Subject: Arm trainer for our clinics

Hello,

We are a young company with therapy software and clinics waiting. We need a rehabilitation robot workstation: the patient sits at a table, holds a grip and plays reaching games on a screen, while a powered arm helps or resists the hand in a horizontal plane. The first ten must be in clinics within nine months, then 40 a year, and we expect changes after those ten.

Left and right arms must both fit. The hand needs a field 500 mm wide and 350 mm deep, 25 N of help in any direction for a whole session, 40 N for moments, and 0.8 m/s. Patients must be able to push the arm away by hand, even with the power off. It carries a resting arm of 5 kg; people will lean on the forearm support with 200 N and on the table with 400 N, and a 100 kg person will step on anything near the floor.

A wheelchair 800 mm wide must drive in. The tabletop should go down to 760 mm or lower and rise by at least 250 mm; the grip must also rise by 250 mm. With the arm parked, it stands in a bay 1.7 m wide and 1.6 m deep, under 2.2 m at any setting. It must roll between bays and weigh no more than 210 kg.

Supply is 230 V, 600 W, through a C14 inlet. IEC 60601-1 applies, and either hand must reach a stop. Our screen is 756 x 386 mm, 4.8 kg, VESA 100; our depth camera is 134 x 24 x 19 mm with two M3 threads 90 mm apart.

Parts and labour should stay near EUR 16,000 a machine, with EUR 15,000 for all tooling. A small sheet-metal and machining shop will build it. Steel moulds are out, and its router takes nothing wider than 900 mm.

Regards

---

**Forces at the hand**

1. **Load cases.** The worst lean is 200 N at the far end of the forearm pad, 300 mm beyond the wrist swivel. With the grip at full reach, 927 mm from the drive axis, that is 200 x 1.227 = 245 N m at the shoulder. At the elbow it is 200 x 0.915 = 183 N m.

2. **A parallelogram with both motors in the tower.** A motor at the elbow is simpler, but its 1.35 kg at 595 mm adds 0.48 kg m² that a weak patient must swing. A gantry over the field puts rails beside the forearm and in the line of sight. I drive the upper arm (595 mm) and a crank (310 mm) from one vertical axis; a coupler takes the crank's turn to the forearm (615 mm). The links run on three levels, 3 mm apart.

3. **Reach.** The elbow's stop allows 80 to 134 degrees between crank and upper arm, so the grip reaches from 473 to 927 mm. The field lies 510 to 860 mm from the axis; its far corners are at 896 mm. At full reach the grip is still 48 mm short of the patient's cut-out.

**A drive that a patient can push back**

4. **Two belt stages, 18:1.** The field needs 25 x 0.615 = 15.4 N m continuously and 24.6 N m for moments. A 1.27 N m servo motor gives 1.27 x 18 x 0.9 = 20.6 N m; I rate it at 20 and limit the peak to 30. A high-ratio gearbox is harder to push back and costs more. One belt stage would need a 360-tooth pulley, 573 mm across, in a 400 mm tower. Stages of 20:80 and 20:90 fit. At the peak the output belt, 25 mm wide, pulls 30 / 0.0716 = 419 N.

5. **Shaft and bearings.** Each hollow 30 mm shaft runs in two angular-contact bearings 74 mm apart; if the upper arm alone carries the lean, its two take about 245 / 0.074 = 3.3 kN each. Both shafts must share one line, so the dowel holes of drive platforms and tower sides are reamed together.

6. **End stops.** At 120 deg/s a 5 kg arm at the grip moves at up to 2.09 x 0.927 = 1.9 m/s and holds about 9 J, besides the links. A steel arm on each shaft therefore meets urethane sleeves. The elbow has its own dowel and rubber buffers, which also keep the loop from folding flat.

**Stiff links, joints without play**

7. **Links.** They are 30 mm high, routed from 6061 plate with 6 mm walls, and closed by bonded 3 mm lids, since an open channel would twist under the hand.

8. **Joints.** The three between the links each have two bearings back to back on a 30 mm pin. Four M5 of class 12.9 at 8.5 N m draw it up with 4 x 8.5 / (0.2 x 0.005) = 34 kN. That pull shears the pin's 3 mm head at 34,000 / (3.14 x 30 x 3) = 120 N/mm², about where 303 stainless yields. In the cap, 9.53 mm thick, I estimate 400 N/mm² at the bore; at 6.35 mm it would be 900. Pin and cap are therefore of quenched and tempered 42CrMo4, which yields at 650 N/mm² or more.

9. **Wrist.** The cradle swivels through 215 degrees for either arm. A load cell under it sees 200 x 0.3 = 60 N m from the lean, against its 150 N m overload. The grip's roll is clamped by a friction disc and lever.

**Two heights and a wheelchair between the feet**

10. **Three bought lifting columns.** A central pedestal would stand where the wheelchair goes. Two columns at the sides lift the table, and a third lifts the whole tower. With 400 N at a front corner, a side column sees at most 400 x 0.483 = 193 N m against 350, and the rail about 54 N/mm² at the column's edge and 105 through its bolt holes, against 235 for S235. The lean gives the tower's column 200 x 1.327 = 265 N m, plus links and screen, against 600.

11. **The closing gap.** Table and arm can trap a hand. Lifts run only while a key is held, the controller keeps 110 mm under the nose, and a plunger switch backs it up at 107.5 and 99.5 mm. A gap of 62 mm would let the table rise 28 mm further, but a hand needs 100. Lifts and arm are never enabled together.

12. **Base.** Base plate and foot beams are 15.88 mm aluminium. In steel they would add about 48 kg and break the mass limit. Eight levelling castors carry them.

**Covers without moulds**

13. The tooling budget rules out injection moulds, and changes are coming. Large covers are vacuum-formed from ABS, with draft and round edges; small deep ones are printed in resin. The deep tower shells need hollow tools, or their corners thin too far.

14. The plywood tabletop is 950 mm deep, too wide for the router, so it is laser-cut. A rounded ABS band seals its edge.

**Leads through moving pieces**

15. The load cell's lead runs inside the links, through a slip ring in the elbow pin and down the lower shaft. Tower leads hang in a loop for the 300 mm stroke; table leads coil inside telescoping ducts.

**Making**

- Most plates, brackets and trays: laser-cut, then drilled; ribs: laser-cut.
- Cabinet walls, lift sleeves: laser-cut and folded, with flanges that stiffen the thin sheet.
- Table rails, tie, ducts, mast: sawn tube; the rails are then welded.
- Shafts, pins, housings: turned; spacers of angular-contact pairs ground together.
- Drive platforms: milled, then reamed with the tower sides.
- Bought: motors, belts, pulleys, bearings, columns, castors, electrics, screen arm.

**Assembly and service**

1. Ream tie with foot beams and platforms with tower sides; mark them as sets.
2. Tie, castors and columns on the base.
3. Cabinet with its two electrics trays, then the foot covers.
4. Table frame onto its columns; tower frame onto the centre column.
5. Lower drive, lower shell, upper arm, forearm, coupler; then the upper drive with its crank.
6. Mast, upper shell, tower back, screen, camera, cradle.
7. Tabletop with both stop buttons; test the stop and gap circuits.

For service, both tower shells slide off forward, the upper one with the screen swung aside, the lower one with the linkage in place once the tower is raised. The upper drive lifts out once upper shell, tower back and the mast with its plate are off, the crank's joint is undone, and the drive's screws and dowels are drawn.

**Check**

- Field 500 x 350 mm: met; the tightest corner leaves 3 degrees at the shoulder.
- 25 N and 40 N: met; 20 / 0.615 = 32.5 N and 49 N in the worst direction.
- 0.8 m/s: met; 0.90 m/s in the worst direction, at the shortest reach.
- Pushing back without power: to be tested.
- Either arm: met; all over the field the pad can point 67 degrees to either side of straight at the patient.
- 5 kg arm: to be tested; I estimate 2.4 mm of sag.
- 200 N lean: to be tested. The elbow joint begins to open at about 34,000 x 0.0077 = 262 N m, against 183 N m from the lean and the forearm's own weight. With its screws at 6 N m it would open at 24,000 x 0.0077 = 185 N m, which the two together exceed.
- 400 N on the table: columns and rails bear it; the tabletop overhangs the rails by 275 mm in front, and a front screw, 30 mm behind the rail's end, may be pulled with up to 400 x 0.275 / 0.03 = 3.7 kN. Its insert's hold must be worked out and tested, or the rails lengthened.
- 100 kg on the foot covers: to be tested; ribs stand under all of them, and behind the columns they are arched over the table's leads. Only the strips beside the columns, at most 21 mm wide, and the corner behind each duct, 64 x 66 mm, where the leads come out, have none.
- Wheelchair 800 mm: met; 1,052 mm between the feet and 910 mm between the stop buttons' boxes under the table; the reset pad, 19 mm high, leaves 810 mm just below the tabletop.
- Heights: met; table 690 to 942 mm, grip 938 to 1,190 mm. Each rises 252 mm, only 2 more than asked, so the tower column's stroke must be measured.
- Bay: met; 1,480 wide, 1,435 deep, 1,996 high at the top setting.
- Rolling between bays: eight castors carry about 184 / 8 = 23 kg each; their rating isn't in the model yet and must be checked.
- 210 kg: I allowed 160 kg; the pieces add up to about 184 kg. Met by estimate, to be weighed.
- 600 W: lifts 288 W and logic 134 W before losses; the arm, never on together with the lifts, has a 600 W supply of its own that it should not use up; to be measured.
- Screen, camera, C14 inlet, stops for either hand: met, with a stop 540 mm to each side; the screen arm's rating for 4.8 kg is to be confirmed.
- IEC 60601-1: to be tested. The 110 mm gap is over the 100 mm asked for a hand; held keys and the gap switch guard it. But the switch's second contact opens only at 99.5 mm, before run-on, so the striker must stand higher, and the controller's limit with it; if by more than 2 mm, the tower must be packed up too, or the table will rise less than 250 mm.
- Cost and date: not shown; parts and labour must be quoted against EUR 16,000, tooling against EUR 15,000, and delivery against nine months. Belts, laser-cut plate, formed covers and bought columns serve them.
- Weak spot: a full-speed run into an end stop may put 370 N m on the stop arm's key. On 12.7 x 3 mm of flank, 16.5 mm off the axis, that is about 590 N/mm², above S355's yield; stop arm, key and shaft are therefore of quenched and tempered 42CrMo4, which yields at 650 N/mm² or more. That leaves about a tenth on an estimated blow, so the blow must be worked out, and the arm thickened if it is harder. Arm and shaft are blackened and oiled against rust. Six M5 at 6 N m between each shaft and its link would hold only 6 x 6,000 x 0.15 x 0.028 = 151 N m by friction; ten of class 12.9 at 8.5 N m hold 10 x 8,500 x 0.15 x 0.028 = 357 N m, and a hardened 5 mm dowel takes the rest. Should friction fall to 0.1, they hold 238 N m and the dowel takes 132 / 0.028 = 4.7 kN, which is 189 N/mm² on the link. All this is to be tested.

design.py (build123d, millimetres) builds the pieces and their assembly, and ends with product, the parts list, where each made piece names the folder of its shop programs. Part 1 of 5:

FILE: design.py
"""Upper-limb rehabilitation workstation: a parallelogram arm with two coaxial belt drives, over a lifting table."""

import math
from collections import namedtuple
from contextlib import contextmanager
from functools import cache

from build123d import *


UP, DOWN, LEFT, RIGHT, FRONT, REAR = (0, 0, 1), (0, 0, -1), (-1, 0, 0), (1, 0, 0), (0, -1, 0), (0, 1, 0)
SIDES = (1, -1)
PITCH = {3: 0.5, 4: 0.7, 5: 0.8, 6: 1.0, 8: 1.25, 10: 1.5, 12: 1.75}
CLEAR = {3: 3.4, 4: 4.5, 5: 5.5, 6: 6.6, 8: 9, 10: 11}
SINK = 2.24  # head of an ISO 10642 screw, in diameters
WALL = 3  # formed ABS covers
SKIRT = 10  # of a formed cover, trimmed off after forming
SEAM = 0.3
LEAD_IN = 0.5
PAINT = 0.1
DOWEL_SEAT = {d: round(d - 0.02, 2) for d in (4, 5, 6, 8, 12)}  # reamed for a press fit
PLATE = 15.88
SHEET = 1.21
WASHER_T = 1.6  # ISO 7089 M6
RIB_T = 6  # bonded into covers that are leant or trodden on
PANEL_HOLE = 22.3  # IEC 60947-5-1

# Undercarriage
CASTOR_H = 87
DECK = CASTOR_H + PLATE  # top of base plate and foot beams
FOOT_IN, FOOT_OUT, FOOT_FRONT, FOOT_HEEL, FOOT_WING = 526, 722, -255, 615, 555
FOOT_X = (FOOT_IN + FOOT_OUT) / 2
FOOT_LOW, FOOT_TOP, FOOT_EDGE, FOOT_DRAFT = 76, 144, 18, 3
FOOT_STANDOFF = 30
FOOT_RECESS = DECK + FOOT_STANDOFF + WALL
TOE_END, COLLAR_END = -36.6, 130
FOOT_SCREWS = {"toe": [(FOOT_X, -141)], "collar": [(602, 102), (662, 102)], "heel": [(632, 160), (620, 460), (580, 640)]}
TOE_RECESS, TOE_RIB_X = (-186, -97), 28
HEEL_RECESS, BEAM_XS = (582, 684), (570, 675)
HEEL_RIB_YS, HEEL_RIB_ARCH = range(140, 566, 85), 122  # the table's leads pass under the arches
COLLAR_RIB_YS, COLLAR_RIB_X, COLLAR_ARCH = (64, 123), (590, 698), (648, 672)  # a rib of its own behind the column, then a heel rib
WING_RIB_AT, WING_RIB_L = (637, 664), 200  # under the rim, along the wing's slanted edge
TRAY_RIB_AT, TRAY_RIB_L = (548, 675), 128  # under the floor of the wing's tray, behind the tie
FOOT_CASTORS = [(FOOT_X, -162), (FOOT_X, 375)]
CABINET_CASTORS = [(375, 560), (375, 850)]
CASTOR_HEADINGS = {1: (235, 300, 315, 315), -1: (100, 80, 20, 20)}
TIE_Y, TIE_HALF, TIE_W, TIE_H, TIE_WALL = 620, 650, 76.2, 25.4, 2
TIE_FOOT_BOLTS = [(500, TIE_Y - 16), (630, TIE_Y + 16)]
TIE_DOWELS = [(x, 2 * TIE_Y - y) for x, y in TIE_FOOT_BOLTS]  # reamed through beam and tie, bolted up square; they set each column within 0.7
TIE_DOWEL, TIE_DOWEL_PROUD, TIE_DOWEL_HOLE = (8, 20), 6, 8.03
TIE_BASE_BOLTS = [(190, TIE_Y), (440, TIE_Y)]

# Table
TABLE_HALF, TABLE_DEEP, TABLE_TOP, TABLE_T, TABLE_R = 740, 475, 700, 22, 90
TABLE_UNDER = TABLE_TOP - TABLE_T
EDGE_BAND = 1.5
BAY_HALF, BAY_DEEP, BAY_BLEND = 405, 140, 150  # the patient's cut-out
TABLE_RANGE = (-10, 242)  # at its lowest, over 25 is left for a finger on the column
COLUMN_X, COLUMN_Y, COLUMN_W, COLUMN_INNER, COLUMN_TOP = 656, 8, 88, 76, 573
COLUMN_FOOT_BOLTS, COLUMN_HEAD_BOLTS = (56, 56), (24, 52)
DUCT_X, DUCT_W, DUCT_L, DUCT_WALL, DUCT_TOP = 576.5, 69.85, 88.9, 2, 552
DUCT_SCREW_X, DUCT_SCREW_DROP, GUIDE_H = 19, 10, 18
PLUG_SCREW_Y = 28
INNER_DUCT_W, INNER_DUCT_L, INNER_DUCT_H = 50.8, 63.5, 420
GUIDE_PLAY, HANGER_T, HANGER_HOLE = 2, 12.7, 8.5  # an inner duct is set to its guide before its screw is tightened
RAIL_W, CROSS_W, RAIL_H, RAIL_WALL, SIDE_WALL, RAIL_FRONT, RAIL_REAR = 50.8, 76.2, 25.4, 2, 3, -200, 330
RAIL_UNDER = TABLE_UNDER - RAIL_H
CROSS_YS, CROSS_SCREW_X, RAIL_SCREW_YS = (COLUMN_Y, 290), 300, (-170, 200)
RAIL_COVER_IN, RAIL_COVER_OUT, RAIL_COVER_LEAN, RAIL_STANDOFF = 627, 735, 16, 40
RAIL_COVER_LOW = RAIL_UNDER - RAIL_STANDOFF - WALL
RAIL_COVER_SCREW_YS = (-90, 105)
STOP_X, STOP_Y, STOP_HOLE = 540, -297, 146
DISH_D, DISH_H, DISH_MOUTH, DISH_THROAT, DISH_DEEP = 235, 4, 143, 124, 10
BUTTON_SEAT, BOWL_T, BOWL_SCREW_R, RING_SCREW_R, RING_DROP = -6, 3, 39, 44, 18  # heights from the tabletop's underside
CARRIER_T, CARRIER_W, CARRIER_SCREW_R, CARRIER_END = 4.76, 24, 86, 92  # the cross that carries a stop button
GASKET, GASKET_SQUEEZE = (126, 142, 6), 2  # between bowl and dish, it takes up the board's 1 of tolerance each way
BOX_HALF, BOX_FLANGE, BOX_DEEP, BOX_DRAFT, BOX_SCREWS = 85, 100, 78, 23, (120, 185)
KEYPAD_XS, KEYPAD_W, KEYPAD_H, KEYPAD_SCREWS = (-592, -492), 60, 19, [(-18, 46), (18, 46)]
RESET_AT = (-385, -375)  # under the table beside the keypads, where the whole arm is in view
BOARD_T = 1.6
BUSH_D, GROMMET_D, MAST_PORT_D = 16, 8.5, 25  # cable bushes; the mast's port passes an HDMI plug

# Cabinet
CABINET_HALF, CABINET_FRONT, CABINET_SEAM, CABINET_REAR = 472, 480, 904, 950
CABINET_R, CABINET_REAR_R, CABINET_TOP, CABINET_BEVEL = 70, 40, 548, 27
EAVE_T, CAP_STANDOFF, CAP_RIB_XS = 4.76, 23, (165, 235, 305, 375)  # a frame ties the walls' tops and carries the cap
CABINET_EAVE = CABINET_TOP - WALL - CAP_STANDOFF - EAVE_T
CAP_SCREWS = [(355, CABINET_FRONT + 17), (422, CABINET_REAR - 17)]
EAVE_SCREWS = [(150, CABINET_FRONT + 14), (CABINET_HALF - 14, 600), (CABINET_HALF - 14, 865)]
WRAP_SCREWS = [(270, CABINET_FRONT + 14), (90, CABINET_FRONT + 14), (CABINET_HALF - 14, 720), (CABINET_HALF - 14, 865)]
POST = 19.05
POSTS = [(330, CABINET_FRONT + SHEET + POST / 2), (400, CABINET_REAR - SHEET - POST / 2)]
POST_SCREW_ZS = (150, 490)
DISC_D, DISC_Y, DISC_Z, DISC_H = 290, 722, 321, 12
RIPPLE_OFFSET, RIPPLE_FIRST, RIPPLE_PITCH, RIPPLE_BAND = 65, 27, 48, 54
FAN_X, FAN_Z, FAN_W, FAN_T, FAN_PITCH = 290, 410, 120, 25, 105
INLET_AT, INLET_CUT, INLET_PITCH = (-290, 230), (27.5, 47.5), 40  # IEC 60320 C14
INLET_FLANGE, INLET_DEEP = 3, 33
KEYBOARD_AT = (330, 715)  # on the cap
TRAY_T, TRAY_STANDOFF, TRAY_X, TRAY_Y = 4.76, 40, (170, 448), (508, 884)
TRAY_POSTS = [(180, 518), (438, 530), (180, 874), (438, 874)]
TRAY_TOP = DECK + TRAY_STANDOFF + TRAY_T
EAR = 7  # from an electric unit's case to its screws
UNITS = {  # width, length, height, and places on the trays
    "Transformer": (150, 150, 70, [(-370, 602)]),
    "Lift controller": (100, 124, 42, [(-242, 598)]),
    "Drive supply": (85, 157, 43, [(-385, 788)]),
    "Logic supply": (97, 159, 30, [(-232, 778)]),
    "Lift contactor": (35, 82, 60, [(-312, 790)]),
    "Computer": (140, 150, 50, [(356, 604)]),
    "Servo drive": (90, 100, 34, [(226, 580), (226, 716)]),
    "Safety relay": (45, 62, 110, [(222, 834)]),
    "Motion controller": (130, 46, 28, [(346, 840)]),
}
IO_AT, IO_SIZE, IO_HOLES, IO_STANDOFF = (350, 748), (140, 80), (130, 70), 10
IO_PLUGS = {  # each kind of lead has a socket of its own kind on the interface board
    "supply": (-54, 32), "safety relay": (-29, 32), "right fan": (-4, 32), "left fan": (7, 32), "lift stop": (23, 32), "contactor": (45, 32),
    "right stop": (-53, -32), "left stop": (-40, -32), "right lamp": (-28, -32), "left lamp": (-19, -32), "gap switch": (-6, -32), "reset": (12, -32), "controller": (28, -32), "drive enable": (46, -32),
}
EARTH_AT, EARTH_STUD, WRAP_STUD = (-290, 912), (-290, 170), (690, 122)  # on the base plate, the back, and the wrap's left side
BAR_T, BAR_TIE_Z, BAR_TIE_XS = 3.04, 432, (14, 32, 58, 69, 95, 111)  # the tower's cables hang from this bar
LIFT_Y, LIFT_W, LIFT_INNER, LIFT_TOP, LIFT_BOLTS = 740, 140, 124, 555, (100, 100)
HANDLE_RANGE, RAISED = (-10, 242), 48  # heights of tower and arm are given with the column 10 out; they are placed RAISED above that, with 110 under the nose, and the range counts from there
GAP_SWITCH_AT, PLUNGER_TIP, PLUNGER_TRIP, PLUNGER_TRAVEL = (0, 535), -33, 2, 14  # in the tower's floor, heights from its top
STRIKER_T, STRIKER_W, STRIKER_PLAY, STRIKER_YS, STRIKER_SCREWS = 3.04, 30, 0.5, (390, 465, 548), [(0, 405), (0, 440)]  # on the table, under that switch
SLEEVE_HALF, SLEEVE_Y, SLEEVE_LEG, SLEEVE_H, SLEEVE_T = 150, 730, 155, 402, 1.52
SLEEVE_SCREW_X, SLEEVE_SCREW_YS, SLEEVE_TAB, SLEEVE_TAB_W = 163, (45, 110), (25, 125), 24

# Tower
TOWER_HALF, TOWER_FRONT, TOWER_SEAM, TOWER_REAR, TOWER_R = 200, 514, 877, 915, 62
TOWER_LOW, SLOT_LOW, SLOT_HIGH, TOWER_EAVE, TOWER_TOP = 635, 817, 890, 1097, 1120
SLOT_BACK, TOWER_BEVEL = 755, 170
TOWER_DRAFT, STEP_DRAFT = 1.05, 3  # for a hollow forming tool, and for the step that stands up in it
LEAN = math.tan(math.radians(TOWER_DRAFT))
FRAME_T, FRAME_IN, FRAME_FRONT, FRAME_NECK, FRAME_REAR, FRAME_TOP = 12.7, 160.3, 553.7, 766, 902, 1100
FRAME_OUT = FRAME_IN + FRAME_T
FRAME_NOSE, FRAME_DOWEL = 612, (6, 24)  # the sides reach past the upper shaft
SLOT_BACK_HALF, SLOT_WINDOW_HALF = 186, 176
COUPLING_AT, COUPLING_PITCH = (118, 853), 1  # of the load cell's lead, in the floor: M8 x 1 of IEC 61076-2-104
FLOOR_LOW = TOWER_LOW - FRAME_T
FLOOR_SCREW_YS, TOP_SCREW_YS, TOP_PLATE_FRONT = (585, 730, 875), (815, 880), 795
SHELL_SCREW_Y, SHELL_SCREW_X, BACK_SCREW_Y = 675, 120, 891
LOWER_STANDOFF, UPPER_STANDOFF, BACK_STANDOFFS = 21, 19, (23, 20, 18, 16)
FRONT_RAIL_H = 19.05
MAST_Y, MAST_D, MAST_WALL, MAST_LOW, MAST_TOP = 846, 44.45, 4, 1046, 1672
MAST_PORT_Z, SOCKET_SCREW_R, SOCKET_SET_ZS = 1180, 37, (1058, 1076)
CAMERA_LOW, CAMERA_SPLIT, CAMERA_FRONT, CAMERA_BACK = 1651, 1676, 680, 760
CAMERA_SCREWS, CAMERA_PADS, CAMERA_PIN_Z = [(-58, 738), (58, 738), (0, 806)], [(-45, 12), (45, 12)], 1663
CAMERA_TILT, CAMERA_H, CAMERA_DEEP = 20, 19, 24  # it looks down on the patient's head and trunk
MONITOR_AT, MONITOR_TILT, MONITOR_W, MONITOR_H, MONITOR_T, VESA = (-120, 320, 1206), 2.5, 756, 386, 44, 100
ARM_ELBOW, ARM_COLLAR_Z, ARM_ELBOW_Z, ARM_PIVOT_Z, ARM_HEAD_Z = (-325, 778), 1225, 1310, 1372, 1222

# Linkage
AXIS_Y = 640
UPPER_ARM, CRANK, FOREARM = 595, 310, 615
SHOULDER_ANGLE, CRANK_ANGLE, CRADLE_ANGLE = 218, 332, 268
DRIVE_LIMITS = (177, 283)  # of either output shaft, in its own drive
ELBOW_LIMITS = (80, 134)  # crank less shoulder: the reach ends at the table's edge, and lever and cradle keep 25 from the coupler
ELBOW_STOP_R, ELBOW_STOP_D, ELBOW_STOP_L, ELBOW_STOP_DEEP, ELBOW_SLOT_DEEP = 45, 12, 28, 14, 12
ELBOW_BUFFER_ARC, ELBOW_BUFFER_T = 18, 10
LINK_H, LINK_GAP, LINK_EDGE, HUB_R = 30, 3, 3, 58
UPPER_ARM_W, SLIM_W, FOREARM_W = 95, 82, 90
MID_LEVEL = 822
LOW_LEVEL, HIGH_LEVEL = MID_LEVEL - LINK_H - LINK_GAP, MID_LEVEL + LINK_H + LINK_GAP
LINK_WALL, LINK_POCKET, LID_T, LID_LEDGE, LID_SCREW_IN = 6, 23, 3.04, 2, 11
INLAY_W, FOREARM_DISH = 56, 3
PIN_D, BEARING_D, BEARING_W = 30, 47, 9  # 7906, two back to back in each joint
SEAT_RECESS, JOINT_SPACER, RETAINER_T, RETAINER_R, RETAINER_D = 5, 5, 3.04, 28.5, 67
SEAT_LIP = SEAT_RECESS + 2 * BEARING_W + JOINT_SPACER
SHIM, SHIM_GRIP = 0.5, 0.04  # room for a shim, which is bought 1.2 thick and peeled until the outer rings stand so far proud of their seat
PIN_CAP_SEAT, PIN_CAP_ROOM, PIN_CAP_D, PIN_CAP_T, PIN_SCREW_R = 12, 52, 46, 9.53, 10.75
PIN_SEAT, PIN_BORE, PIN_SHORT = PIN_D + 0.02, 12.5, 1  # a pin ends short of what draws it up
SLIP_RING_ZS, ELBOW_CAP_R, ELBOW_CAP_SCREW_R = (14, 34), 52, 46
SET_ANGLE, SET_Z, SET_LENGTH = -30, 6, 10
MOUTH_D, MOUTH_H, MOUTH_DEEP = 32, 8, 5  # the oblong mouth of a set screw's hole, a keyseat cutter's bite
HUB_SCREW_R, HUB_SCREW_SEAT, HUB_PILOT = 28, 13, 40
NOSE_DEEP, NOSE_RAMP = 27, (150, 92)
CUP_DEEP, CUP_FLOOR, CUP_D, CUP_SCREW_R, CELL_D, CELL_SCREW_R = 24, 5, 102, 44.5, 72, 30
SWIVEL_STOP_R, SWIVEL_RANGE = 30, (-90, 125)  # for a left and a right arm
SWIVEL_PILOT, SWIVEL_SCREW_R = 3, 9
CRADLE_T, CRADLE_W, CRADLE_END, GRIP_AXIS = 9.53, 90, 290, 78  # heights from the cradle plate's underside
BRACKET_T, BRACKET_W, BRACKET_HALF, BRACKET_BACK, BRACKET_R, GRIP_D = 6.35, 36, 62, 78, 16, 34
DISC_T, LINING_T, DISC_DOWEL_R, LEVER_ANGLE = 4.76, 1.5, 16, 50
THRUST_T, GRIP_BOLT_L = 4, 45
SPRINGS, SPRING_BORE, SPRING_D, SPRING_T, SPRING_H = 3, 8.2, 16, 0.9, 1  # disc springs in series, pressed from 1.25 each with 1 kN
POST_X = -(BRACKET_BACK + DISC_T + LINING_T + PLATE / 2)
PAD_T, PAD_SPAN, PAD_W = 10, (55, 300), 118
CUFF_T, CUFF_R, CUFF_H, CUFF_SPAN = 8, 50, 88, (87, 289)
PIPING, PIPING_R = 5, 2  # the bead round the pad and round the cuff's mouths
STRAP_T, STRAP_W, STRAP_XS, STRAP_END, STRAP_R = 2, 40, (140, 232), 12, 6  # a strap's free end, over the pad
STRAP_HALF, STRAP_SLOT_W = CUFF_R + STRAP_T, 6.6

# Drive: heights as in the lower one, x and y from its output shaft
PLATFORM_LOW, PLATFORM_Y, PLATFORM_SCREW_YS = 708, (-80, 240), (-68, -43, -10, 70, 150, 220)
PLATFORM_DOWEL_YS, PLATFORM_REST_YS = (30, 185), (5, 205)
PLATFORM_PLAY, PLATFORM_EDGE = 0.1, 1  # to each side and to its rests, until dowels and screws draw it home; and its lead-in
PLATFORM_HALF = FRAME_IN - PLATFORM_PLAY
PLATFORM_TOP = PLATFORM_LOW + PLATE
TURNOVER = MID_LEVEL + HIGH_LEVEL + LINK_H  # a height in the lower drive plus the same in the upper one
MAIN_BEARING_ZS, HOUSING_TOP, HOUSING_SCREW_R = (721, 795), 811, 43
BELT_PITCH, BELT_BACK, BELT_LAND = 5, 1.2, 0.57  # HTD 5M
OUTPUT_BELT, MOTOR_BELT = (90, 20, 127), (80, 20, 105)  # teeth of the large pulley, the small one and the belt
OUTPUT_BELT_Z, MOTOR_BELT_Z, PULLEY_LOW, PULLEY_MID, PULLEY_HIGH = 661, 689, 645, 678, 700
COUNTER_HEADING, MOTOR_HEADING = 121, 5
COUNTER_BEARING_ZS, COUNTER_SCREW_R = (PLATFORM_TOP, 2 * PLATFORM_TOP + 9 - PULLEY_HIGH), 34  # one collar below the bearings, and a like one between them
COUNTER_FOOT_R, TAKE_UP, JACK_W, JACK_L, JACK_Z = 44, 4, 12.7, 44, 5  # the countershaft's housing slides along the output belt, by TAKE_UP each way
STOP_ARM_T, ENCODER_Z, BUFFER_R, BUFFER_LEAD, STOP_POST_H, STOP_POST_SEAT = 12.7, 695, 75, 26, 30, 13
BUFFER_BORE, BUFFER_D, STOP_RIM = 18, 40, 2
GUARD_POSTS, GUARD_STANDOFF, GUARD_T = [(-25, 75), (25, 75)], 90, 1.52
READER_ANGLE, READER_SCREWS = 45, [(42, -11), (42, 11)]
END_PLATE = (CLEAR[5], 24, 4.76)  # it clamps the pulleys on a motor's shaft or a countershaft
MOTOR_PLATE_T, MOTOR_PLATE_SCREWS, MOTOR_SCREW_R = 6.35, (56, 92), 35
MAIN_KEY, COUNTER_KEY = (8, 7, 50, 678), (5, 5, 45, 675)  # DIN 6885: width, height, length, and where its middle lies
TAB_WASHER_T, TAB_SLOT, TAB_SLOT_FLOOR = 1.25, (6, 0, 22, 637), 10  # DIN 5406 MB5


# ---------------------------------------------------------------- sketches, holes and patterns

def polar(r, angle, centre=(0, 0)):
    return centre[0] + r * math.cos(math.radians(angle)), centre[1] + r * math.sin(math.radians(angle))


def circle_of(r, count, first=0, centre=(0, 0)):
    return [polar(r, first + 360 * k / count, centre) for k in range(count)]


def grid(pitches, centre=(0, 0)):
    return [(centre[0] + a * pitches[0] / 2, centre[1] + b * pitches[1] / 2) for a in SIDES for b in SIDES]


def both(points):
    return [(side * p[0], *p[1:]) for side in SIDES for p in points]


def at(points, z):
    return [(x, y, z) for x, y in points]


def rect(x0, x1, y0, y1, r=0, rear=None):
    return [(x0, y0, r), (x1, y0, r), (x1, y1, rear or r), (x0, y1, rear or r)]


def stadium(x0, x1, width):
    return rect(x0 - width / 2, x1 + width / 2, -width / 2, width / 2, width / 2)


def outline(corners, inset=0):
    """A face through anticlockwise corners (x, y, radius), moved inward by inset."""
    spots, ends, edges = [Vector(c[0], c[1]) for c in corners], [], []
    for k, corner in enumerate(corners):
        a, b = (spots[k] - spots[k - 1]).normalized(), (spots[(k + 1) % len(spots)] - spots[k]).normalized()
        turn = math.atan2(a.cross(b).Z, a.dot(b))
        inward = Vector(-a.Y - b.Y, a.X + b.X).normalized()
        tip = spots[k] + inward * (inset / math.cos(turn / 2))
        r = corner[2] - inset * math.copysign(1, turn) if corner[2:] and corner[2] else 0
        back = r * math.tan(abs(turn) / 2)
        ends.append((tip - a * back, tip + inward * math.copysign(r / math.cos(turn / 2) - r, turn), tip + b * back))
    for before, (start, middle, end) in zip([ends[-1], *ends], ends):
        if (start - before[2]).length > 1e-6:
            edges.append(Edge.make_line(before[2], start))
        if (end - start).length > 1e-6:
            edges.append(Edge.make_three_point_arc(start, middle, end))
    return Face(Wire(edges))


def prism(face, z0, z1, mode=Mode.ADD, plane=Plane.XY):
    extrude(plane.offset(z0) * face, amount=z1 - z0, dir=plane.z_dir, mode=mode)


def block(x0, x1, y0, y1, z0, z1, mode=Mode.ADD):
    with Locations((x0, y0, z0)):
        Box(x1 - x0, y1 - y0, z1 - z0, align=(Align.MIN,) * 3, mode=mode)


def rod(d, z0, z1, points=((0, 0),), mode=Mode.ADD, plane=Plane.XY):
    with Locations(*[plane.location * Pos(x, y, (z0 + z1) / 2) for x, y in points]):
        Cylinder(d / 2, z1 - z0, mode=mode)


def chamfered(profile):
    """The corners (r, z) of a turned section; a third number is the corner's chamfer."""
    corners = []
    for k, (r, z, *size) in enumerate(profile):
        for other in (profile[k - 1], profile[(k + 1) % len(profile)]) if size else ():
            share = size[0] / math.dist((r, z), other[:2])
            corners.append((r + (other[0] - r) * share, z + (other[1] - z) * share))
        corners += [] if size else [(r, z)]
    return corners


def spin(profile, mode=Mode.ADD):
    revolve(Plane.XZ * outline(chamfered(profile)), Axis.Z, mode=mode)


def sleeve(inner, outer, height, edge=0.3):
    return [(inner / 2, 0, edge), (outer / 2, 0, edge), (outer / 2, height, edge), (inner / 2, height, edge)]


Drilling = namedtuple("Drilling", "at along d depth tap sink pitch", defaults=[0])  # tap: the thread's depth


def plain(points, along, d, depth, sink=0):
    return [Drilling(p, along, d, depth, 0, sink) for p in points]


def sunk(points, along, size, depth):
    return plain(points, along, CLEAR[size], depth, SINK * size)


def tapped(points, along, size, depth, blind=False, pitch=None):
    pitch = pitch or PITCH[size]
    return [Drilling(p, along, size, depth + blind * 3 * pitch, depth, 0, pitch) for p in points]


def drill(holes):
    cutters = []
    for hole in holes:
        plane = Plane(hole.at, z_dir=hole.along)
        cutters.append(Solid.make_cylinder(hole.d / 2, (hole.tap or hole.depth) + 0.5, plane.offset(-0.5)))
        if hole.depth > hole.tap > 0:
            cutters.append(Solid.make_cylinder(round(hole.d - hole.pitch, 1) / 2, hole.depth, plane))
        if hole.sink:
            cutters.append(Solid.make_cone(hole.sink / 2, hole.d / 2, (hole.sink - hole.d) / 2, plane))
    for group in {round(c.volume, 1) for c in cutters}:
        add([c for c in cutters if round(c.volume, 1) == group], mode=Mode.SUBTRACT)


def strip(path, thickness):
    """The section of a bent strip: path is its outer face, turning left, as (x, y, outer radius)."""
    spots = [Vector(p[0], p[1]) for p in path]
    ways = [(b - a).normalized() for a, b in zip(spots, spots[1:])]
    inner = []
    for k, spot in enumerate(spots):
        a, b = ways[max(k - 1, 0)], ways[min(k, len(ways) - 1)]
        tip = spot + Vector(-a.Y - b.Y, a.X + b.X) * (thickness / (1 + a.dot(b)))
        inner.append((tip.X, tip.Y, path[k][2] - math.copysign(thickness, a.cross(b).Z) if path[k][2:] else 0))
    return outline([*path, *inner[::-1]])


def flange(root, along, inward, length, width, thickness):
    """A square flange at a wall's edge: root lies on the wall's outer face, where the bend begins; the wall runs on along along x inward."""
    plane = Plane(root, x_dir=inward, z_dir=along)
    reach = 2 * thickness
    prism(strip([(0, 0), (0, -reach, reach), (width, -reach)], thickness), 0, length, plane=plane)


def hood(corners, z0, z1, edge, draft, inset=0):
    """What a formed cover encloses, with its skirt; inset gives the room inside it."""
    slope = math.radians(draft)
    with BuildPart() as form:
        base = outline(corners, inset / math.cos(slope) - SKIRT * math.tan(slope))
        extrude(Pos(0, 0, z0 - SKIRT) * base, amount=z1 - inset - z0 + SKIRT, taper=draft)
        if edge:
            fillet(form.faces().sort_by(Axis.Z)[-1].edges(), edge - inset)
    return form.part


def gable(half, eave, top_half, top, inset):
    """All that lies under a roof with two bevels."""
    run, rise = half - top_half, top - eave
    corners = [(-half - 3 * run, eave - 3 * rise), (-half - 3 * run, 0), (half + 3 * run, 0), (half + 3 * run, eave - 3 * rise), (top_half - run, top + rise), (run - top_half, top + rise)]
    with BuildPart() as roof:
        prism(outline(corners, inset), -1200, 0, plane=Plane.XZ)
    return roof.part


def cover(form, x0, x1, y0, y1, z0, z1):
    add(form(0))
    add(form(WALL), mode=Mode.SUBTRACT)
    block(x0, x1, y0, y1, z0, z1, Mode.INTERSECT)


def mirrored(piece):
    with BuildPart() as other:
        add(mirror(piece, Plane.YZ, mode=Mode.PRIVATE))
    return other.part


def box_tube(w, h, wall, start, end, plane):
    prism(outline(rect(-w / 2, w / 2, -h / 2, h / 2, 2 * wall)), start, end, plane=plane)
    prism(outline(rect(-w / 2, w / 2, -h / 2, h / 2, 2 * wall), wall), start, end, Mode.SUBTRACT, plane)


# ---------------------------------------------------------------- undercarriage

AIR_INLETS = [Pos(0, 543), Pos(0, 868), *(Pos(side * 235, 725) * Rot(0, 0, 90) for side in SIDES)]
VENT_L, VENT_W, VENT_PITCH = 300, 14, 25
BASE_POCKETS, BASE_POCKET_DEEP = [rect(x - 65, x + 65, 600, 810, 15) for x in (-360, 360)], 10  # from below, between the castors, where the plate bends least
BASE_HOLES = [
    *tapped(at(both(CABINET_CASTORS), PLATE), DOWN, 12, PLATE),
    *tapped(at(both(TIE_BASE_BOLTS), PLATE), DOWN, 10, PLATE),
    *tapped(at(both(WRAP_SCREWS + TRAY_POSTS), PLATE), DOWN, 4, 10, True),
    *tapped(at([EARTH_AT], PLATE), DOWN, 5, PLATE),
    *plain(at(grid(LIFT_BOLTS, (0, LIFT_Y)), PLATE), DOWN, CLEAR[8], PLATE),
    *plain(at(both(POSTS), PLATE), DOWN, CLEAR[6], PLATE),
]


def make_base_plate():
    with BuildPart() as plate:
        prism(outline(rect(-CABINET_HALF, CABINET_HALF, CABINET_FRONT, CABINET_REAR, CABINET_R, CABINET_REAR_R)), 0, PLATE)
        for spot in AIR_INLETS:
            for k in (-1, 0, 1):
                prism(spot * Pos(0, k * VENT_PITCH) * outline(stadium(-VENT_L / 2, VENT_L / 2, VENT_W)), 0, PLATE, Mode.SUBTRACT)
        for pocket in BASE_POCKETS:
            prism(outline(pocket), 0, BASE_POCKET_DEEP, Mode.SUBTRACT)
        drill(BASE_HOLES)
    return plate.part


def make_air_screen():  # keeps fingers and dust out of an air inlet; its open mesh is drawn as a sheet
    with BuildPart() as screen:
        prism(outline(rect(-VENT_L / 2 - 18, VENT_L / 2 + 18, -VENT_PITCH - 18, VENT_PITCH + 18, 6)), -1.5, 0)
    return screen.part


PLUG_SCREWS = [(DUCT_X, COLUMN_Y + side * PLUG_SCREW_Y) for side in SIDES]
BEAM_HOLES = [
    *tapped(at(FOOT_CASTORS, PLATE), DOWN, 12, PLATE),
    *tapped(at(TIE_FOOT_BOLTS, PLATE), DOWN, 10, PLATE),
    *plain(at(TIE_DOWELS, PLATE), DOWN, DOWEL_SEAT[TIE_DOWEL[0]], PLATE),
    *tapped(at(sum(FOOT_SCREWS.values(), []), PLATE), DOWN, 4, PLATE),
    *plain(at(grid(COLUMN_FOOT_BOLTS, (COLUMN_X, COLUMN_Y)), PLATE), DOWN, CLEAR[8], PLATE),
    *plain(at(PLUG_SCREWS, PLATE), DOWN, CLEAR[5], PLATE),
]


def make_foot_beam():
    (inner, outer), tail, root = BEAM_XS, CABINET_HALF + 8, TIE_Y - TIE_W / 2
    with BuildPart() as beam:
        prism(outline([(585, -205, 20), (665, -205, 20), (702, -60, 40), (702, 80, 40), (outer, 200, 40), (outer, 645, 10), (500, 820, 8), (tail, 800, 8), (tail, root, 8), (inner, root, 20),
                       (inner, 130, 40), (540, 60, 20), (540, -50, 20)]), 0, PLATE)
        prism(outline([(tail + 20, 660, 8), (612, 660, 8), (tail + 20, 772, 8)]), 0, PLATE, Mode.SUBTRACT)
        drill(BEAM_HOLES)
    return beam.part


TIE_BOLTS = both(TIE_FOOT_BOLTS + TIE_BASE_BOLTS)
TIE_HOLES = [
    *plain([(x, y - TIE_Y, TIE_H / 2) for x, y in TIE_BOLTS], DOWN, 18, TIE_WALL),
    *plain([(x, y - TIE_Y, -TIE_H / 2) for x, y in TIE_BOLTS], UP, CLEAR[10], TIE_WALL),
    *plain([(x, y - TIE_Y, -TIE_H / 2) for x, y in both(TIE_DOWELS)], UP, TIE_DOWEL_HOLE, TIE_WALL),
    *(hole for side in SIDES for hole in plain([(x, y - TIE_Y, side * TIE_H / 2) for x, y in both(FOOT_SCREWS["heel"][-1:])], (0, 0, -side), 10, TIE_WALL)),  # for a heel cover's last standoff
]


def make_rear_tie():
    with BuildPart() as tie:
        box_tube(TIE_W, TIE_H, TIE_WALL, -TIE_HALF, TIE_HALF, Plane.YZ)
        drill(TIE_HOLES)
    return tie.part


CASTOR_AXLE, CASTOR_WHEEL_D, CASTOR_PAD, CASTOR_PAD_D = (44, 30 - CASTOR_H), 60, (-14, 0), 54


def make_castor_body():
    with BuildPart() as body:
        spin([(0, -76), (43, -76, 4), (43, -14, 8), (30, -8), (30, 0), (6, 0), (6, 15, 1), (0, 15)])
        prism(outline([(10, -74), (34, -74, 10), (48, -80, 12), (68, -62, 16), (44, -14, 8), (10, -14)]), -25, 25, plane=Plane.XZ)
        rod(CASTOR_WHEEL_D + 4, -16, 16, [CASTOR_AXLE], Mode.SUBTRACT, Plane.XZ)
        rod(8, -26, 26, [CASTOR_AXLE], plane=Plane.XZ)
        block(-50, -16, -50, 50, -44, -28, Mode.SUBTRACT)  # window for the thumb wheel
        rod(CASTOR_PAD_D, -44, -28, [CASTOR_PAD], Mode.SUBTRACT)
        rod(CASTOR_PAD_D, -80, -72, [CASTOR_PAD], Mode.SUBTRACT)
    return body.part


def make_castor_wheel():
    with BuildPart() as wheel:
        rod(CASTOR_WHEEL_D, -15, 15, [CASTOR_AXLE], plane=Plane.XZ)
        fillet(wheel.edges().filter_by(GeomType.CIRCLE), 4)
        rod(8, -15, 15, [CASTOR_AXLE], Mode.SUBTRACT, Plane.XZ)
    return wheel.part


def make_castor_pad():
    with BuildPart() as pad:
        rod(CASTOR_PAD_D, -CASTOR_H, -72, [CASTOR_PAD])
        fillet(pad.edges().sort_by(Axis.Z)[0], 3)
    return pad.part


def make_castor_thumb_wheel():
    with BuildPart() as wheel:
        rod(CASTOR_PAD_D, -44, -30, [CASTOR_PAD])
        rod(5, -44, -30, circle_of(CASTOR_PAD_D / 2, 14, centre=CASTOR_PAD), Mode.SUBTRACT)
    return wheel.part


@cache
def foot_form(inset):
    past = 400  # the wing runs on to here on the tool, and is trimmed at the cabinet
    sole = [(FOOT_IN, FOOT_FRONT, 55), (FOOT_OUT, FOOT_FRONT, 55), (FOOT_OUT, FOOT_HEEL, 70), (past, FOOT_HEEL + FOOT_OUT - past, 30), (past, FOOT_WING, 30), (FOOT_IN, FOOT_WING, 25)]
    toe = rect(FOOT_X - 50, FOOT_X + 50, *TOE_RECESS, 14)
    inner, outer = HEEL_RECESS
    tray = [(inner, 75, 14), (outer, 75, 14), (outer, 598, 40), (520, 762, 14), (520, 598, 14), (inner, 598, 30)]
    with BuildPart() as form:
        add(hood(sole, FOOT_LOW, FOOT_TOP, FOOT_EDGE, FOOT_DRAFT, inset))
        for corners in (toe, tray):
            pad = hood([(x, -y, r) for x, y, r in corners[::-1]], -FOOT_TOP, -FOOT_RECESS, 3, 25, -inset)
            add(pad.rotate(Axis.X, 180), mode=Mode.SUBTRACT)
        fillet([edge for wire in form.faces().sort_by(Axis.Z)[-1].inner_wires() for edge in wire.edges()], 4 - inset)
    return form.part


def foot_holes(name):
    return plain(at(FOOT_SCREWS[name], FOOT_RECESS), DOWN, CLEAR[4], WALL + 0.5)


def make_toe_cover():
    with BuildPart() as toe:
        cover(foot_form, FOOT_IN - 1, FOOT_OUT + 1, FOOT_FRONT - 1, TOE_END, FOOT_LOW, FOOT_TOP)
        drill(foot_holes("toe"))
    return toe.part


def make_toe_rib():  # stands on the foot beam
    top, (near, far) = FOOT_TOP - WALL, TOE_RECESS
    with BuildPart() as rib:
        prism(outline([(near - 20, DECK), (TOE_END - 6, DECK), (TOE_END - 6, top), (far + 8, top), (far + 8, FOOT_RECESS - WALL), (near - 8, FOOT_RECESS - WALL), (near - 8, top),
                       (near - 46, top), (near - 46, top - 12)]), -RIB_T / 2, RIB_T / 2, plane=Plane.YZ)
    return rib.part


COLLAR_NOTCH = rect(DUCT_X - DUCT_W / 2 - 1.5, COLUMN_X + COLUMN_W / 2 + 1.5, TOE_END - 20, COLUMN_Y + DUCT_L / 2 + 1.5, 3.5)


def make_right_collar_cover():
    with BuildPart() as collar:
        cover(foot_form, FOOT_IN - 1, FOOT_OUT + 1, TOE_END + SEAM, COLLAR_END, FOOT_LOW, FOOT_TOP)
        prism(outline(COLLAR_NOTCH), FOOT_LOW, FOOT_TOP, Mode.SUBTRACT)
        drill(foot_holes("collar"))
    return collar.part


def make_left_collar_cover():
    return mirrored(make_right_collar_cover())


def make_right_heel_cover():
    with BuildPart() as heel:
        cover(foot_form, CABINET_HALF + 1, FOOT_OUT + 1, COLLAR_END + SEAM, CABINET_REAR, FOOT_LOW, FOOT_TOP)
        drill(foot_holes("heel"))
    return heel.part


def make_left_heel_cover():
    return mirrored(make_right_heel_cover())


def make_heel_rib():  # stands across the foot beam
    top, floor, (near, far), (inner, outer) = FOOT_TOP - WALL, FOOT_RECESS - WALL, HEEL_RECESS, BEAM_XS
    first, last, r = FOOT_IN + WALL + 3.5, FOOT_OUT - WALL - 3.5, FOOT_EDGE - WALL
    with BuildPart() as rib:
        prism(outline([(inner, DECK), (outer, DECK), (last, HEEL_RIB_ARCH), (last, top, r), (far + 4, top), (far, floor), (near, floor), (near - 4, top), (first, top, r),
                       (first, HEEL_RIB_ARCH), (inner, HEEL_RIB_ARCH, 4)]), -RIB_T / 2, RIB_T / 2, plane=Plane.XZ)
    return rib.part


def make_collar_rib():  # stands on the foot beam behind a column, arched over its lead
    top, last, (start, end), (near, far) = FOOT_TOP - WALL, FOOT_OUT - WALL - 3.5, COLLAR_RIB_X, COLLAR_ARCH
    with BuildPart() as rib:
        prism(outline([(start, DECK), (near, DECK), (near, HEEL_RIB_ARCH, 4), (far, HEEL_RIB_ARCH, 4), (far, DECK), (end, DECK), (last, HEEL_RIB_ARCH), (last, top, FOOT_EDGE - WALL),
                       (start, top)]), -RIB_T / 2, RIB_T / 2, plane=Plane.XZ)
    return rib.part


def make_tray_rib():  # bridges the window in the foot beam's tail
    with BuildPart() as rib:
        block(-TRAY_RIB_L / 2, TRAY_RIB_L / 2, -RIB_T / 2, RIB_T / 2, DECK, FOOT_RECESS - WALL)
    return rib.part


def make_wing_rib():  # stands on the foot beam's tail
    with BuildPart() as rib:
        block(0, WING_RIB_L, -RIB_T / 2, RIB_T / 2, DECK, FOOT_TOP - WALL)
    return rib.part


def make_seam_tab():
    with BuildPart() as tab:
        prism(outline(rect(-19, 19, 0, 21, 0, 4)), 0, WALL)
    return tab.part


# ---------------------------------------------------------------- lifting columns (bought) and ducts

COLUMN_END, WIPER = 14, 3


def column_outer(width, inner, height, bolts):
    with BuildPart() as tube:
        prism(outline(rect(-width / 2, width / 2, -width / 2, width / 2, 4)), 0, height)
        prism(outline(rect(-inner / 2, inner / 2, -inner / 2, inner / 2, 3), -0.1), COLUMN_END, height, Mode.SUBTRACT)
        rod(24, COLUMN_END, height - 130)  # the spindle's nut tube
        rod(14.2, COLUMN_END, height, mode=Mode.SUBTRACT)
        drill(tapped(at(grid(bolts), 0), UP, 8, COLUMN_END))
    return tube.part


def column_inner(width, length, bolts):
    with BuildPart() as tube:
        prism(outline(rect(-width / 2, width / 2, -width / 2, width / 2, 3)), -length, 0)
        prism(outline(rect(-width / 2, width / 2, -width / 2, width / 2), 3), -length, -COLUMN_END - 4, Mode.SUBTRACT)
        block(-18, 18, -18, 18, -60, -COLUMN_END)  # worm gear
        rod(44, -130, -60)  # motor
        rod(14, -length, -130)  # spindle
        drill(tapped(at(grid(bolts), 0), DOWN, 8, COLUMN_END + 4))
    return tube.part


def make_table_column():
    height = COLUMN_TOP - WIPER - DECK
    with BuildPart() as column:
        add(column_outer(COLUMN_W, COLUMN_INNER, height, COLUMN_FOOT_BOLTS))
        drill(plain([(0, -COLUMN_W / 2, height - 10)], REAR, 4, (COLUMN_W - COLUMN_INNER) / 2))  # for the glide's catch
    return column.part


def make_table_column_wiper():
    with BuildPart() as wiper:
        prism(outline(rect(-COLUMN_W / 2, COLUMN_W / 2, -COLUMN_W / 2, COLUMN_W / 2, 4)), 0, WIPER)
        prism(outline(rect(-COLUMN_INNER / 2, COLUMN_INNER / 2, -COLUMN_INNER / 2, COLUMN_INNER / 2, 3), -0.1), 0, WIPER, Mode.SUBTRACT)
    return wiper.part


def make_table_column_ram():
    return column_inner(COLUMN_INNER, RAIL_UNDER + TABLE_RANGE[0] - DECK - COLUMN_END, COLUMN_HEAD_BOLTS)


def make_handle_column():
    return column_outer(LIFT_W, LIFT_INNER, LIFT_TOP - DECK, LIFT_BOLTS)


def make_handle_column_ram():
    return column_inner(LIFT_INNER, FLOOR_LOW + HANDLE_RANGE[0] - DECK - COLUMN_END, LIFT_BOLTS)


DUCT_H = DUCT_TOP - DECK
DUCT_BORE = rect(DUCT_WALL - DUCT_W / 2, DUCT_W / 2 - DUCT_WALL, DUCT_WALL - DUCT_L / 2, DUCT_L / 2 - DUCT_WALL, 2)
DUCT_SCREWS = [(side * DUCT_SCREW_X, -DUCT_L / 2, z) for z in (PLATE / 2, DUCT_H - DUCT_SCREW_DROP) for side in SIDES]
DUCT_PORT = (0, DUCT_L / 2, 26)
DUCT_HOLES = [*plain(DUCT_SCREWS, REAR, CLEAR[4], DUCT_WALL), *plain([DUCT_PORT], FRONT, BUSH_D, DUCT_WALL)]


def make_duct():
    with BuildPart() as duct:
        box_tube(DUCT_W, DUCT_L, DUCT_WALL, 0, DUCT_H, Plane.XY)
        drill(DUCT_HOLES)
    return duct.part


PLUG_PLAY, PLUG_SEAT = 0.3, 0.1  # in a tube's raw bore: a side, and at the wall that is screwed on
PLUG_SHIFT = PLUG_PLAY - PLUG_SEAT
PLUG_HOLES = [
    *tapped([(0, side * PLUG_SCREW_Y, PLATE) for side in SIDES], DOWN, 5, PLATE),
    *tapped([(x, y + DUCT_WALL + PLUG_SEAT, z) for x, y, z in DUCT_SCREWS[:2]], REAR, 4, 10, True),
]


def make_duct_plug():
    with BuildPart() as plug:
        prism(Pos(0, -PLUG_SHIFT) * outline(DUCT_BORE, PLUG_PLAY), 0, PLATE)
        drill(PLUG_HOLES)
    return plug.part


def make_duct_guide():
    with BuildPart() as guide:
        prism(Pos(0, -PLUG_SHIFT) * outline(DUCT_BORE, PLUG_PLAY), -GUIDE_H, 0)
        prism(outline(rect(-DUCT_W / 2, DUCT_W / 2, -DUCT_L / 2, DUCT_L / 2, 2 * DUCT_WALL)), 0, 2)
        prism(outline(rect(-INNER_DUCT_W / 2, INNER_DUCT_W / 2, -INNER_DUCT_L / 2, INNER_DUCT_L / 2, 2 * RAIL_WALL), -GUIDE_PLAY), -GUIDE_H, 2, Mode.SUBTRACT)
        drill(plain([(x, y, -DUCT_SCREW_DROP) for x, y, _ in DUCT_SCREWS[2:]], REAR, 2.8, 13))
    return guide.part


INNER_DUCT_PORT = (0, -INNER_DUCT_L / 2, -26)
HANGER_SCREWS = both([(12, INNER_DUCT_L / 2, -HANGER_T / 2)])
INNER_DUCT_HOLES = [*plain([INNER_DUCT_PORT], REAR, BUSH_D, RAIL_WALL), *plain(HANGER_SCREWS, FRONT, CLEAR[4], RAIL_WALL)]
HANGER_HOLES = [*tapped([(0, 0, 0)], DOWN, 6, HANGER_T), *tapped([(x, y - RAIL_WALL - PLUG_SEAT, z) for x, y, z in HANGER_SCREWS], FRONT, 4, 10, True)]


def make_duct_hanger():
    with BuildPart() as hanger:
        prism(Pos(0, PLUG_SHIFT) * outline(rect(-INNER_DUCT_W / 2, INNER_DUCT_W / 2, -INNER_DUCT_L / 2, INNER_DUCT_L / 2, 2 * RAIL_WALL), RAIL_WALL + PLUG_PLAY), -HANGER_T, 0)
        drill(HANGER_HOLES)
    return hanger.part


def make_inner_duct():
    with BuildPart() as duct:
        box_tube(INNER_DUCT_W, INNER_DUCT_L, RAIL_WALL, -INNER_DUCT_H, 0, Plane.XY)
        drill(INNER_DUCT_HOLES)
    return duct.part


# ---------------------------------------------------------------- table

def top_screw_holes(points, wall):
    """The tabletop's screws bear on a rail's upper wall, and are reached through its lower one."""
    return plain(at(points, RAIL_H / 2), DOWN, CLEAR[6], wall) + plain(at(points, -RAIL_H / 2), UP, 13, wall)


SIDE_RAIL_HOLES = [
    *plain(at(grid(COLUMN_HEAD_BOLTS, (0, COLUMN_Y)), RAIL_H / 2), DOWN, 14, SIDE_WALL),
    *plain(at(grid(COLUMN_HEAD_BOLTS, (0, COLUMN_Y)), -RAIL_H / 2), UP, CLEAR[8], SIDE_WALL),
    *top_screw_holes([(0, y) for y in RAIL_SCREW_YS], SIDE_WALL),
    *tapped([(0, y, -RAIL_H / 2) for y in RAIL_COVER_SCREW_YS], UP, 4, SIDE_WALL),
]
CROSS_RAIL_HOLES = [
    *top_screw_holes(both([(CROSS_SCREW_X, 0)]), RAIL_WALL),
    *plain(both([(DUCT_X, 0, RAIL_H / 2)]), DOWN, 24, RAIL_WALL),
    *plain(both([(DUCT_X, 0, -RAIL_H / 2)]), UP, HANGER_HOLE, RAIL_WALL),
]
CROSS_HALF = COLUMN_X - RAIL_W / 2


def make_side_rail():
    with BuildPart() as rail:
        box_tube(RAIL_W, RAIL_H, SIDE_WALL, -RAIL_REAR, -RAIL_FRONT, Plane.XZ)
        drill(SIDE_RAIL_HOLES)
    return rail.part


def make_cross_rail():
    with BuildPart() as rail:
        box_tube(CROSS_W, RAIL_H, RAIL_WALL, -CROSS_HALF, CROSS_HALF, Plane.YZ)
        drill(CROSS_RAIL_HOLES)
    return rail.part


TABLE_SCREWS = both([(COLUMN_X, y) for y in RAIL_SCREW_YS] + [(CROSS_SCREW_X, y) for y in CROSS_YS])
KEYPAD_Y = -TABLE_DEEP - 3
PAD_SPOTS = [*((x, KEYPAD_Y) for x in KEYPAD_XS), RESET_AT]
CARRIER_SCREWS = circle_of(CARRIER_SCREW_R, 4, 45)
TABLE_PILOTS = both(grid(BOX_SCREWS, (STOP_X, STOP_Y))) + [(x + a, y + b) for x, y in PAD_SPOTS for a, b in KEYPAD_SCREWS]
TABLE_HOLES = [
    *plain(at(TABLE_SCREWS + STRIKER_SCREWS, 0), UP, 8, 15),
    *plain(at(TABLE_PILOTS, 0), UP, 2.5, 14),
    *plain(both([(STOP_X + x, STOP_Y + y, 0) for x, y in CARRIER_SCREWS]), UP, 3, 16),
]


def table_plan(inset=0):
    bay_r = (BAY_HALF**2 + BAY_DEEP**2) / (2 * BAY_DEEP)
    with BuildSketch() as plan:
        RectangleRounded(2 * (TABLE_HALF - inset), 2 * (TABLE_DEEP - inset), TABLE_R - inset)
        with Locations((0, BAY_DEEP - TABLE_DEEP - bay_r)):
            Circle(bay_r + inset, mode=Mode.SUBTRACT)
        fillet([v for v in plan.vertices() if abs(abs(v.X) - BAY_HALF) < 5], BAY_BLEND - inset)
    return plan.face()


def make_tabletop():
    plan = table_plan(EDGE_BAND)
    with BuildPart() as top:
        prism(plan, 0, TABLE_T)
        rod(STOP_HOLE, 0, TABLE_T, both([(STOP_X, STOP_Y)]), Mode.SUBTRACT)
        drill(TABLE_HOLES)
    return top.part


def make_edge_band():  # seals the board's edge, and is round where the patient leans on it
    outer, inner = table_plan(), table_plan(EDGE_BAND)
    with BuildPart() as band:
        prism(outer, 0, TABLE_T)
        fillet(band.edges().group_by(Axis.Z)[0] + band.edges().group_by(Axis.Z)[-1], 1.3)
        prism(inner, 0, TABLE_T, Mode.SUBTRACT)
    return band.part


STRIKER_TOP = TOWER_LOW + RAISED + PLUNGER_TIP - STRIKER_PLAY

STRIKER = [(STRIKER_YS[2], STRIKER_TOP), (STRIKER_YS[1], STRIKER_TOP, STRIKER_T), (STRIKER_YS[1], TABLE_UNDER, 2 * STRIKER_T), (STRIKER_YS[0], TABLE_UNDER)]


def make_gap_striker():  # presses the gap switch when table and linkage close in
    with BuildPart() as striker:
        prism(strip(STRIKER, STRIKER_T), -STRIKER_W / 2, STRIKER_W / 2, plane=Plane.YZ)
        drill(plain(at(STRIKER_SCREWS, TABLE_UNDER), DOWN, CLEAR[6], STRIKER_T))
    return striker.part


@cache
def rail_cover_form(inset):
    top, past, lean = TABLE_UNDER + SKIRT, RAIL_COVER_IN - 50, math.tan(math.radians(RAIL_COVER_LEAN))
    side = [(-398, top), (-376, 650), (-120, RAIL_COVER_LOW), (134, RAIL_COVER_LOW), (383, 650), (402, top)]
    end = [(past - 30, top + 20), (past, RAIL_COVER_LOW - 20), (RAIL_COVER_OUT - lean * (TABLE_UNDER - RAIL_COVER_LOW + 20), RAIL_COVER_LOW - 20), (RAIL_COVER_OUT + lean * (SKIRT + 20), top + 20)]
    with BuildPart() as form:
        prism(outline(side, inset), past - 50, RAIL_COVER_OUT + 50, plane=Plane.YZ)
        prism(outline(end, inset), -500, 500, Mode.INTERSECT, Plane.XZ)
        fillet([e for e in form.edges() if e.center().Z < top - inset - 1], 7 - inset)
    return form.part


RAIL_COVER_NOTCH = rect(RAIL_COVER_IN - 20, COLUMN_X + COLUMN_INNER / 2 + 3, COLUMN_Y - COLUMN_INNER / 2 - 3, COLUMN_Y + COLUMN_INNER / 2 + 3, 4)
RAIL_COVER_HOLES = plain([(COLUMN_X, y, RAIL_COVER_LOW) for y in RAIL_COVER_SCREW_YS], UP, CLEAR[4], WALL + 0.5)


def make_right_rail_cover():
    with BuildPart() as skirt:
        cover(rail_cover_form, RAIL_COVER_IN, TABLE_HALF, -TABLE_DEEP, TABLE_DEEP, RAIL_COVER_LOW, TABLE_UNDER - SEAM)
        prism(outline(RAIL_COVER_NOTCH), RAIL_COVER_LOW, RAIL_COVER_LOW + 10, Mode.SUBTRACT)
        drill(RAIL_COVER_HOLES)
    return skirt.part


def make_left_rail_cover():
    return mirrored(make_right_rail_cover())


def stop_box_form(inset):
    return hood(rect(-BOX_HALF, BOX_HALF, -BOX_HALF, BOX_HALF, 44), 0, BOX_DEEP, 7, BOX_DRAFT, inset)


BOX_PORT = (0, -BOX_HALF, 16)
BOX_HOLES = [*plain(at(grid(BOX_SCREWS), WALL), DOWN, CLEAR[4], WALL + 0.5), *plain([BOX_PORT], REAR, 10, 14)]


def make_stop_box():
    with BuildPart() as box:
        add(stop_box_form(0))
        block(-BOX_HALF, BOX_HALF, -BOX_FLANGE, BOX_FLANGE, 0, WALL)
        add(stop_box_form(WALL), mode=Mode.SUBTRACT)
        block(-BOX_HALF, BOX_HALF, -BOX_FLANGE, BOX_FLANGE, 0, BOX_DEEP, Mode.INTERSECT)
        drill(BOX_HOLES)
    return box.part


BOWL_SCREWS, RING_SCREWS = circle_of(BOWL_SCREW_R, 2, 135), circle_of(RING_SCREW_R, 4, 180)[:3]
THROAT = TABLE_T - DISH_DEEP
DISH_UNDER = THROAT - 1
BOWL_FLANGE = DISH_UNDER + GASKET_SQUEEZE - GASKET[2]
CARRIER_LOW = BUTTON_SEAT - CARRIER_T
CARRIER_HOLES = [*plain(at(CARRIER_SCREWS, BUTTON_SEAT), DOWN, CLEAR[4], CARRIER_T), *tapped(at(BOWL_SCREWS, BUTTON_SEAT), DOWN, 3, CARRIER_T)]


def make_stop_dish():  # a trim, bedded on the tabletop in sealant
    rim, mouth, throat, neck = DISH_D / 2, DISH_MOUTH / 2, DISH_THROAT / 2, STOP_HOLE / 2 - 0.4
    with BuildPart() as dish:
        revolve(Plane.XZ * outline([(throat, DISH_UNDER), (neck, DISH_UNDER, 1), (neck, TABLE_T), (rim, TABLE_T), (rim - 1, TABLE_T + DISH_H, 3.5), (mouth, TABLE_T + DISH_H, 3), (throat, THROAT)]), Axis.Z)
    return dish.part


def make_light_bowl():  # it clears the button's collar, and its rim slides in the dish's throat
    rim, floor, hole, edge, top = DISH_THROAT / 2 - 0.3, 49, 15.5, GASKET[1] / 2 + 0.5, BUTTON_SEAT + BOWL_T
    with BuildPart() as bowl:
        revolve(Plane.XZ * outline([(hole, BUTTON_SEAT), (floor + 2, BUTTON_SEAT), (rim - 3, BOWL_FLANGE - BOWL_T), (edge, BOWL_FLANGE - BOWL_T), (edge, BOWL_FLANGE), (rim, BOWL_FLANGE),
                                    (rim, THROAT), (rim - 2, THROAT), (floor, top, 10), (hole, top)]), Axis.Z)
        rod(7, -RING_DROP, BUTTON_SEAT + 1, RING_SCREWS)
        drill([*plain(at(BOWL_SCREWS, top), DOWN, CLEAR[3], BOWL_T), *plain(at(RING_SCREWS, -RING_DROP), UP, 2.3, 9.5)])
    return bowl.part


def make_stop_gasket():  # closed-cell foam, drawn unsqueezed
    return make_ring(*GASKET)


def make_stop_carrier():  # it leads a blow on the button into the tabletop, and springs back from 1.2 J
    half = CARRIER_W / 2
    arm = [(CARRIER_END, -half, 10), (CARRIER_END, half, 10), (half, half, 25)]
    with BuildPart() as carrier:
        prism(outline([(*polar(y, angle + 90, polar(x, angle)), r) for angle in range(45, 360, 90) for x, y, r in arm]), CARRIER_LOW, BUTTON_SEAT)
        rod(PANEL_HOLE, CARRIER_LOW, BUTTON_SEAT, mode=Mode.SUBTRACT)
        block(0, 13, -1.7, 1.7, CARRIER_LOW, BUTTON_SEAT, Mode.SUBTRACT)  # IEC 60947-5-1 notch against turning
        drill(CARRIER_HOLES)
    return carrier.part


RING_D, RING_BORE, RING_PLUG = 102, 56, (0, 40)


def make_led_ring():
    with BuildPart() as board:
        rod(RING_D, 0, BOARD_T)
        rod(RING_BORE, 0, BOARD_T, mode=Mode.SUBTRACT)
        rod(3.2, 0, BOARD_T, RING_SCREWS, Mode.SUBTRACT)
    return board.part


def make_stop_button():
    with BuildPart() as button:
        revolve(Plane.XZ * outline([(0, -20), (11, -20), (11, 0), (15, 0), (15, 10), (24, 10), (24, 25, 7), (0, 26)]), Axis.Z)
        block(0, 12.6, -1.4, 1.4, -3, 0)  # lug
    return button.part


CONTACTS_NUT, CONTACTS_END = -3, -50


def make_contacts():  # a button's contact block and panel nut
    with BuildPart() as contacts:
        rod(32, -20, CONTACTS_NUT)
        block(-15, 15, -19, 19, CONTACTS_END, -20)
        rod(22, -20, CONTACTS_NUT, mode=Mode.SUBTRACT)
    return contacts.part


def make_keypad():
    with BuildPart() as pad:
        prism(outline([(-KEYPAD_W / 2 + 2, -KEYPAD_H, 5), (KEYPAD_W / 2 - 2, -KEYPAD_H, 5), (KEYPAD_W / 2, 0), (-KEYPAD_W / 2, 0)]), -38, 0, plane=Plane.XZ)
        prism(outline([(16, -KEYPAD_H - 1), (39, -KEYPAD_H - 1), (39, -8)]), -KEYPAD_W, KEYPAD_W, Mode.SUBTRACT, Plane.YZ)
        block(-25, 25, 38, 54, -3, 0)
        drill(plain(at(KEYPAD_SCREWS, 0), DOWN, 4, 3))
    return pad.part


def make_keyboard():
    with BuildPart() as keyboard:
        prism(outline(rect(-70, 70, -177, 177, 10)), 0, 16)
        with Locations((0, -45, 17)), GridLocations(19, 18, 6, 14):
            Box(16, 15, 2)
        prism(outline(rect(-45, 45, 92, 166, 4)), 15, 16, Mode.SUBTRACT)  # touchpad
    return keyboard.part


def make_keypad_key():
    with BuildPart() as key:
        prism(outline([(-8, -4, 0.8), (8, -4, 0.8), (0, 5, 0.8)]), 0, 0.8, plane=Plane.XZ)
    return key.part


def make_reset_key():
    with BuildPart() as key:
        prism(outline(stadium(-9, 9, 11)), 0, 0.8, plane=Plane.XZ)
    return key.part


# ---------------------------------------------------------------- cabinet

WRAP_LOW = DECK + 2 * SHEET
WRAP_FRONT_TAB, WRAP_SIDE_TAB, WRAP_TAB_W, TAB_HOLE, NOTCH_R = 600, (700, 880), 22, 5, 4
WRAP_HIGH, WRAP_END, WRAP_EAVE_TAB, WRAP_RETURN, RELIEF = CABINET_EAVE - 2 * SHEET, CABINET_SEAM - 2 * SHEET, (560, 880), (110, 508), 2  # return flanges
BACK_LOW, BACK_HIGH, BACK_TAB, BACK_TAB_W = DECK + SEAM, CABINET_EAVE - SEAM, 760, 25
WRAP_NOTCH = (TIE_Y - TIE_W / 2 - 16, TIE_Y + TIE_W / 2 + 4, DECK + TIE_H + 3)  # for the tie and the table's cables
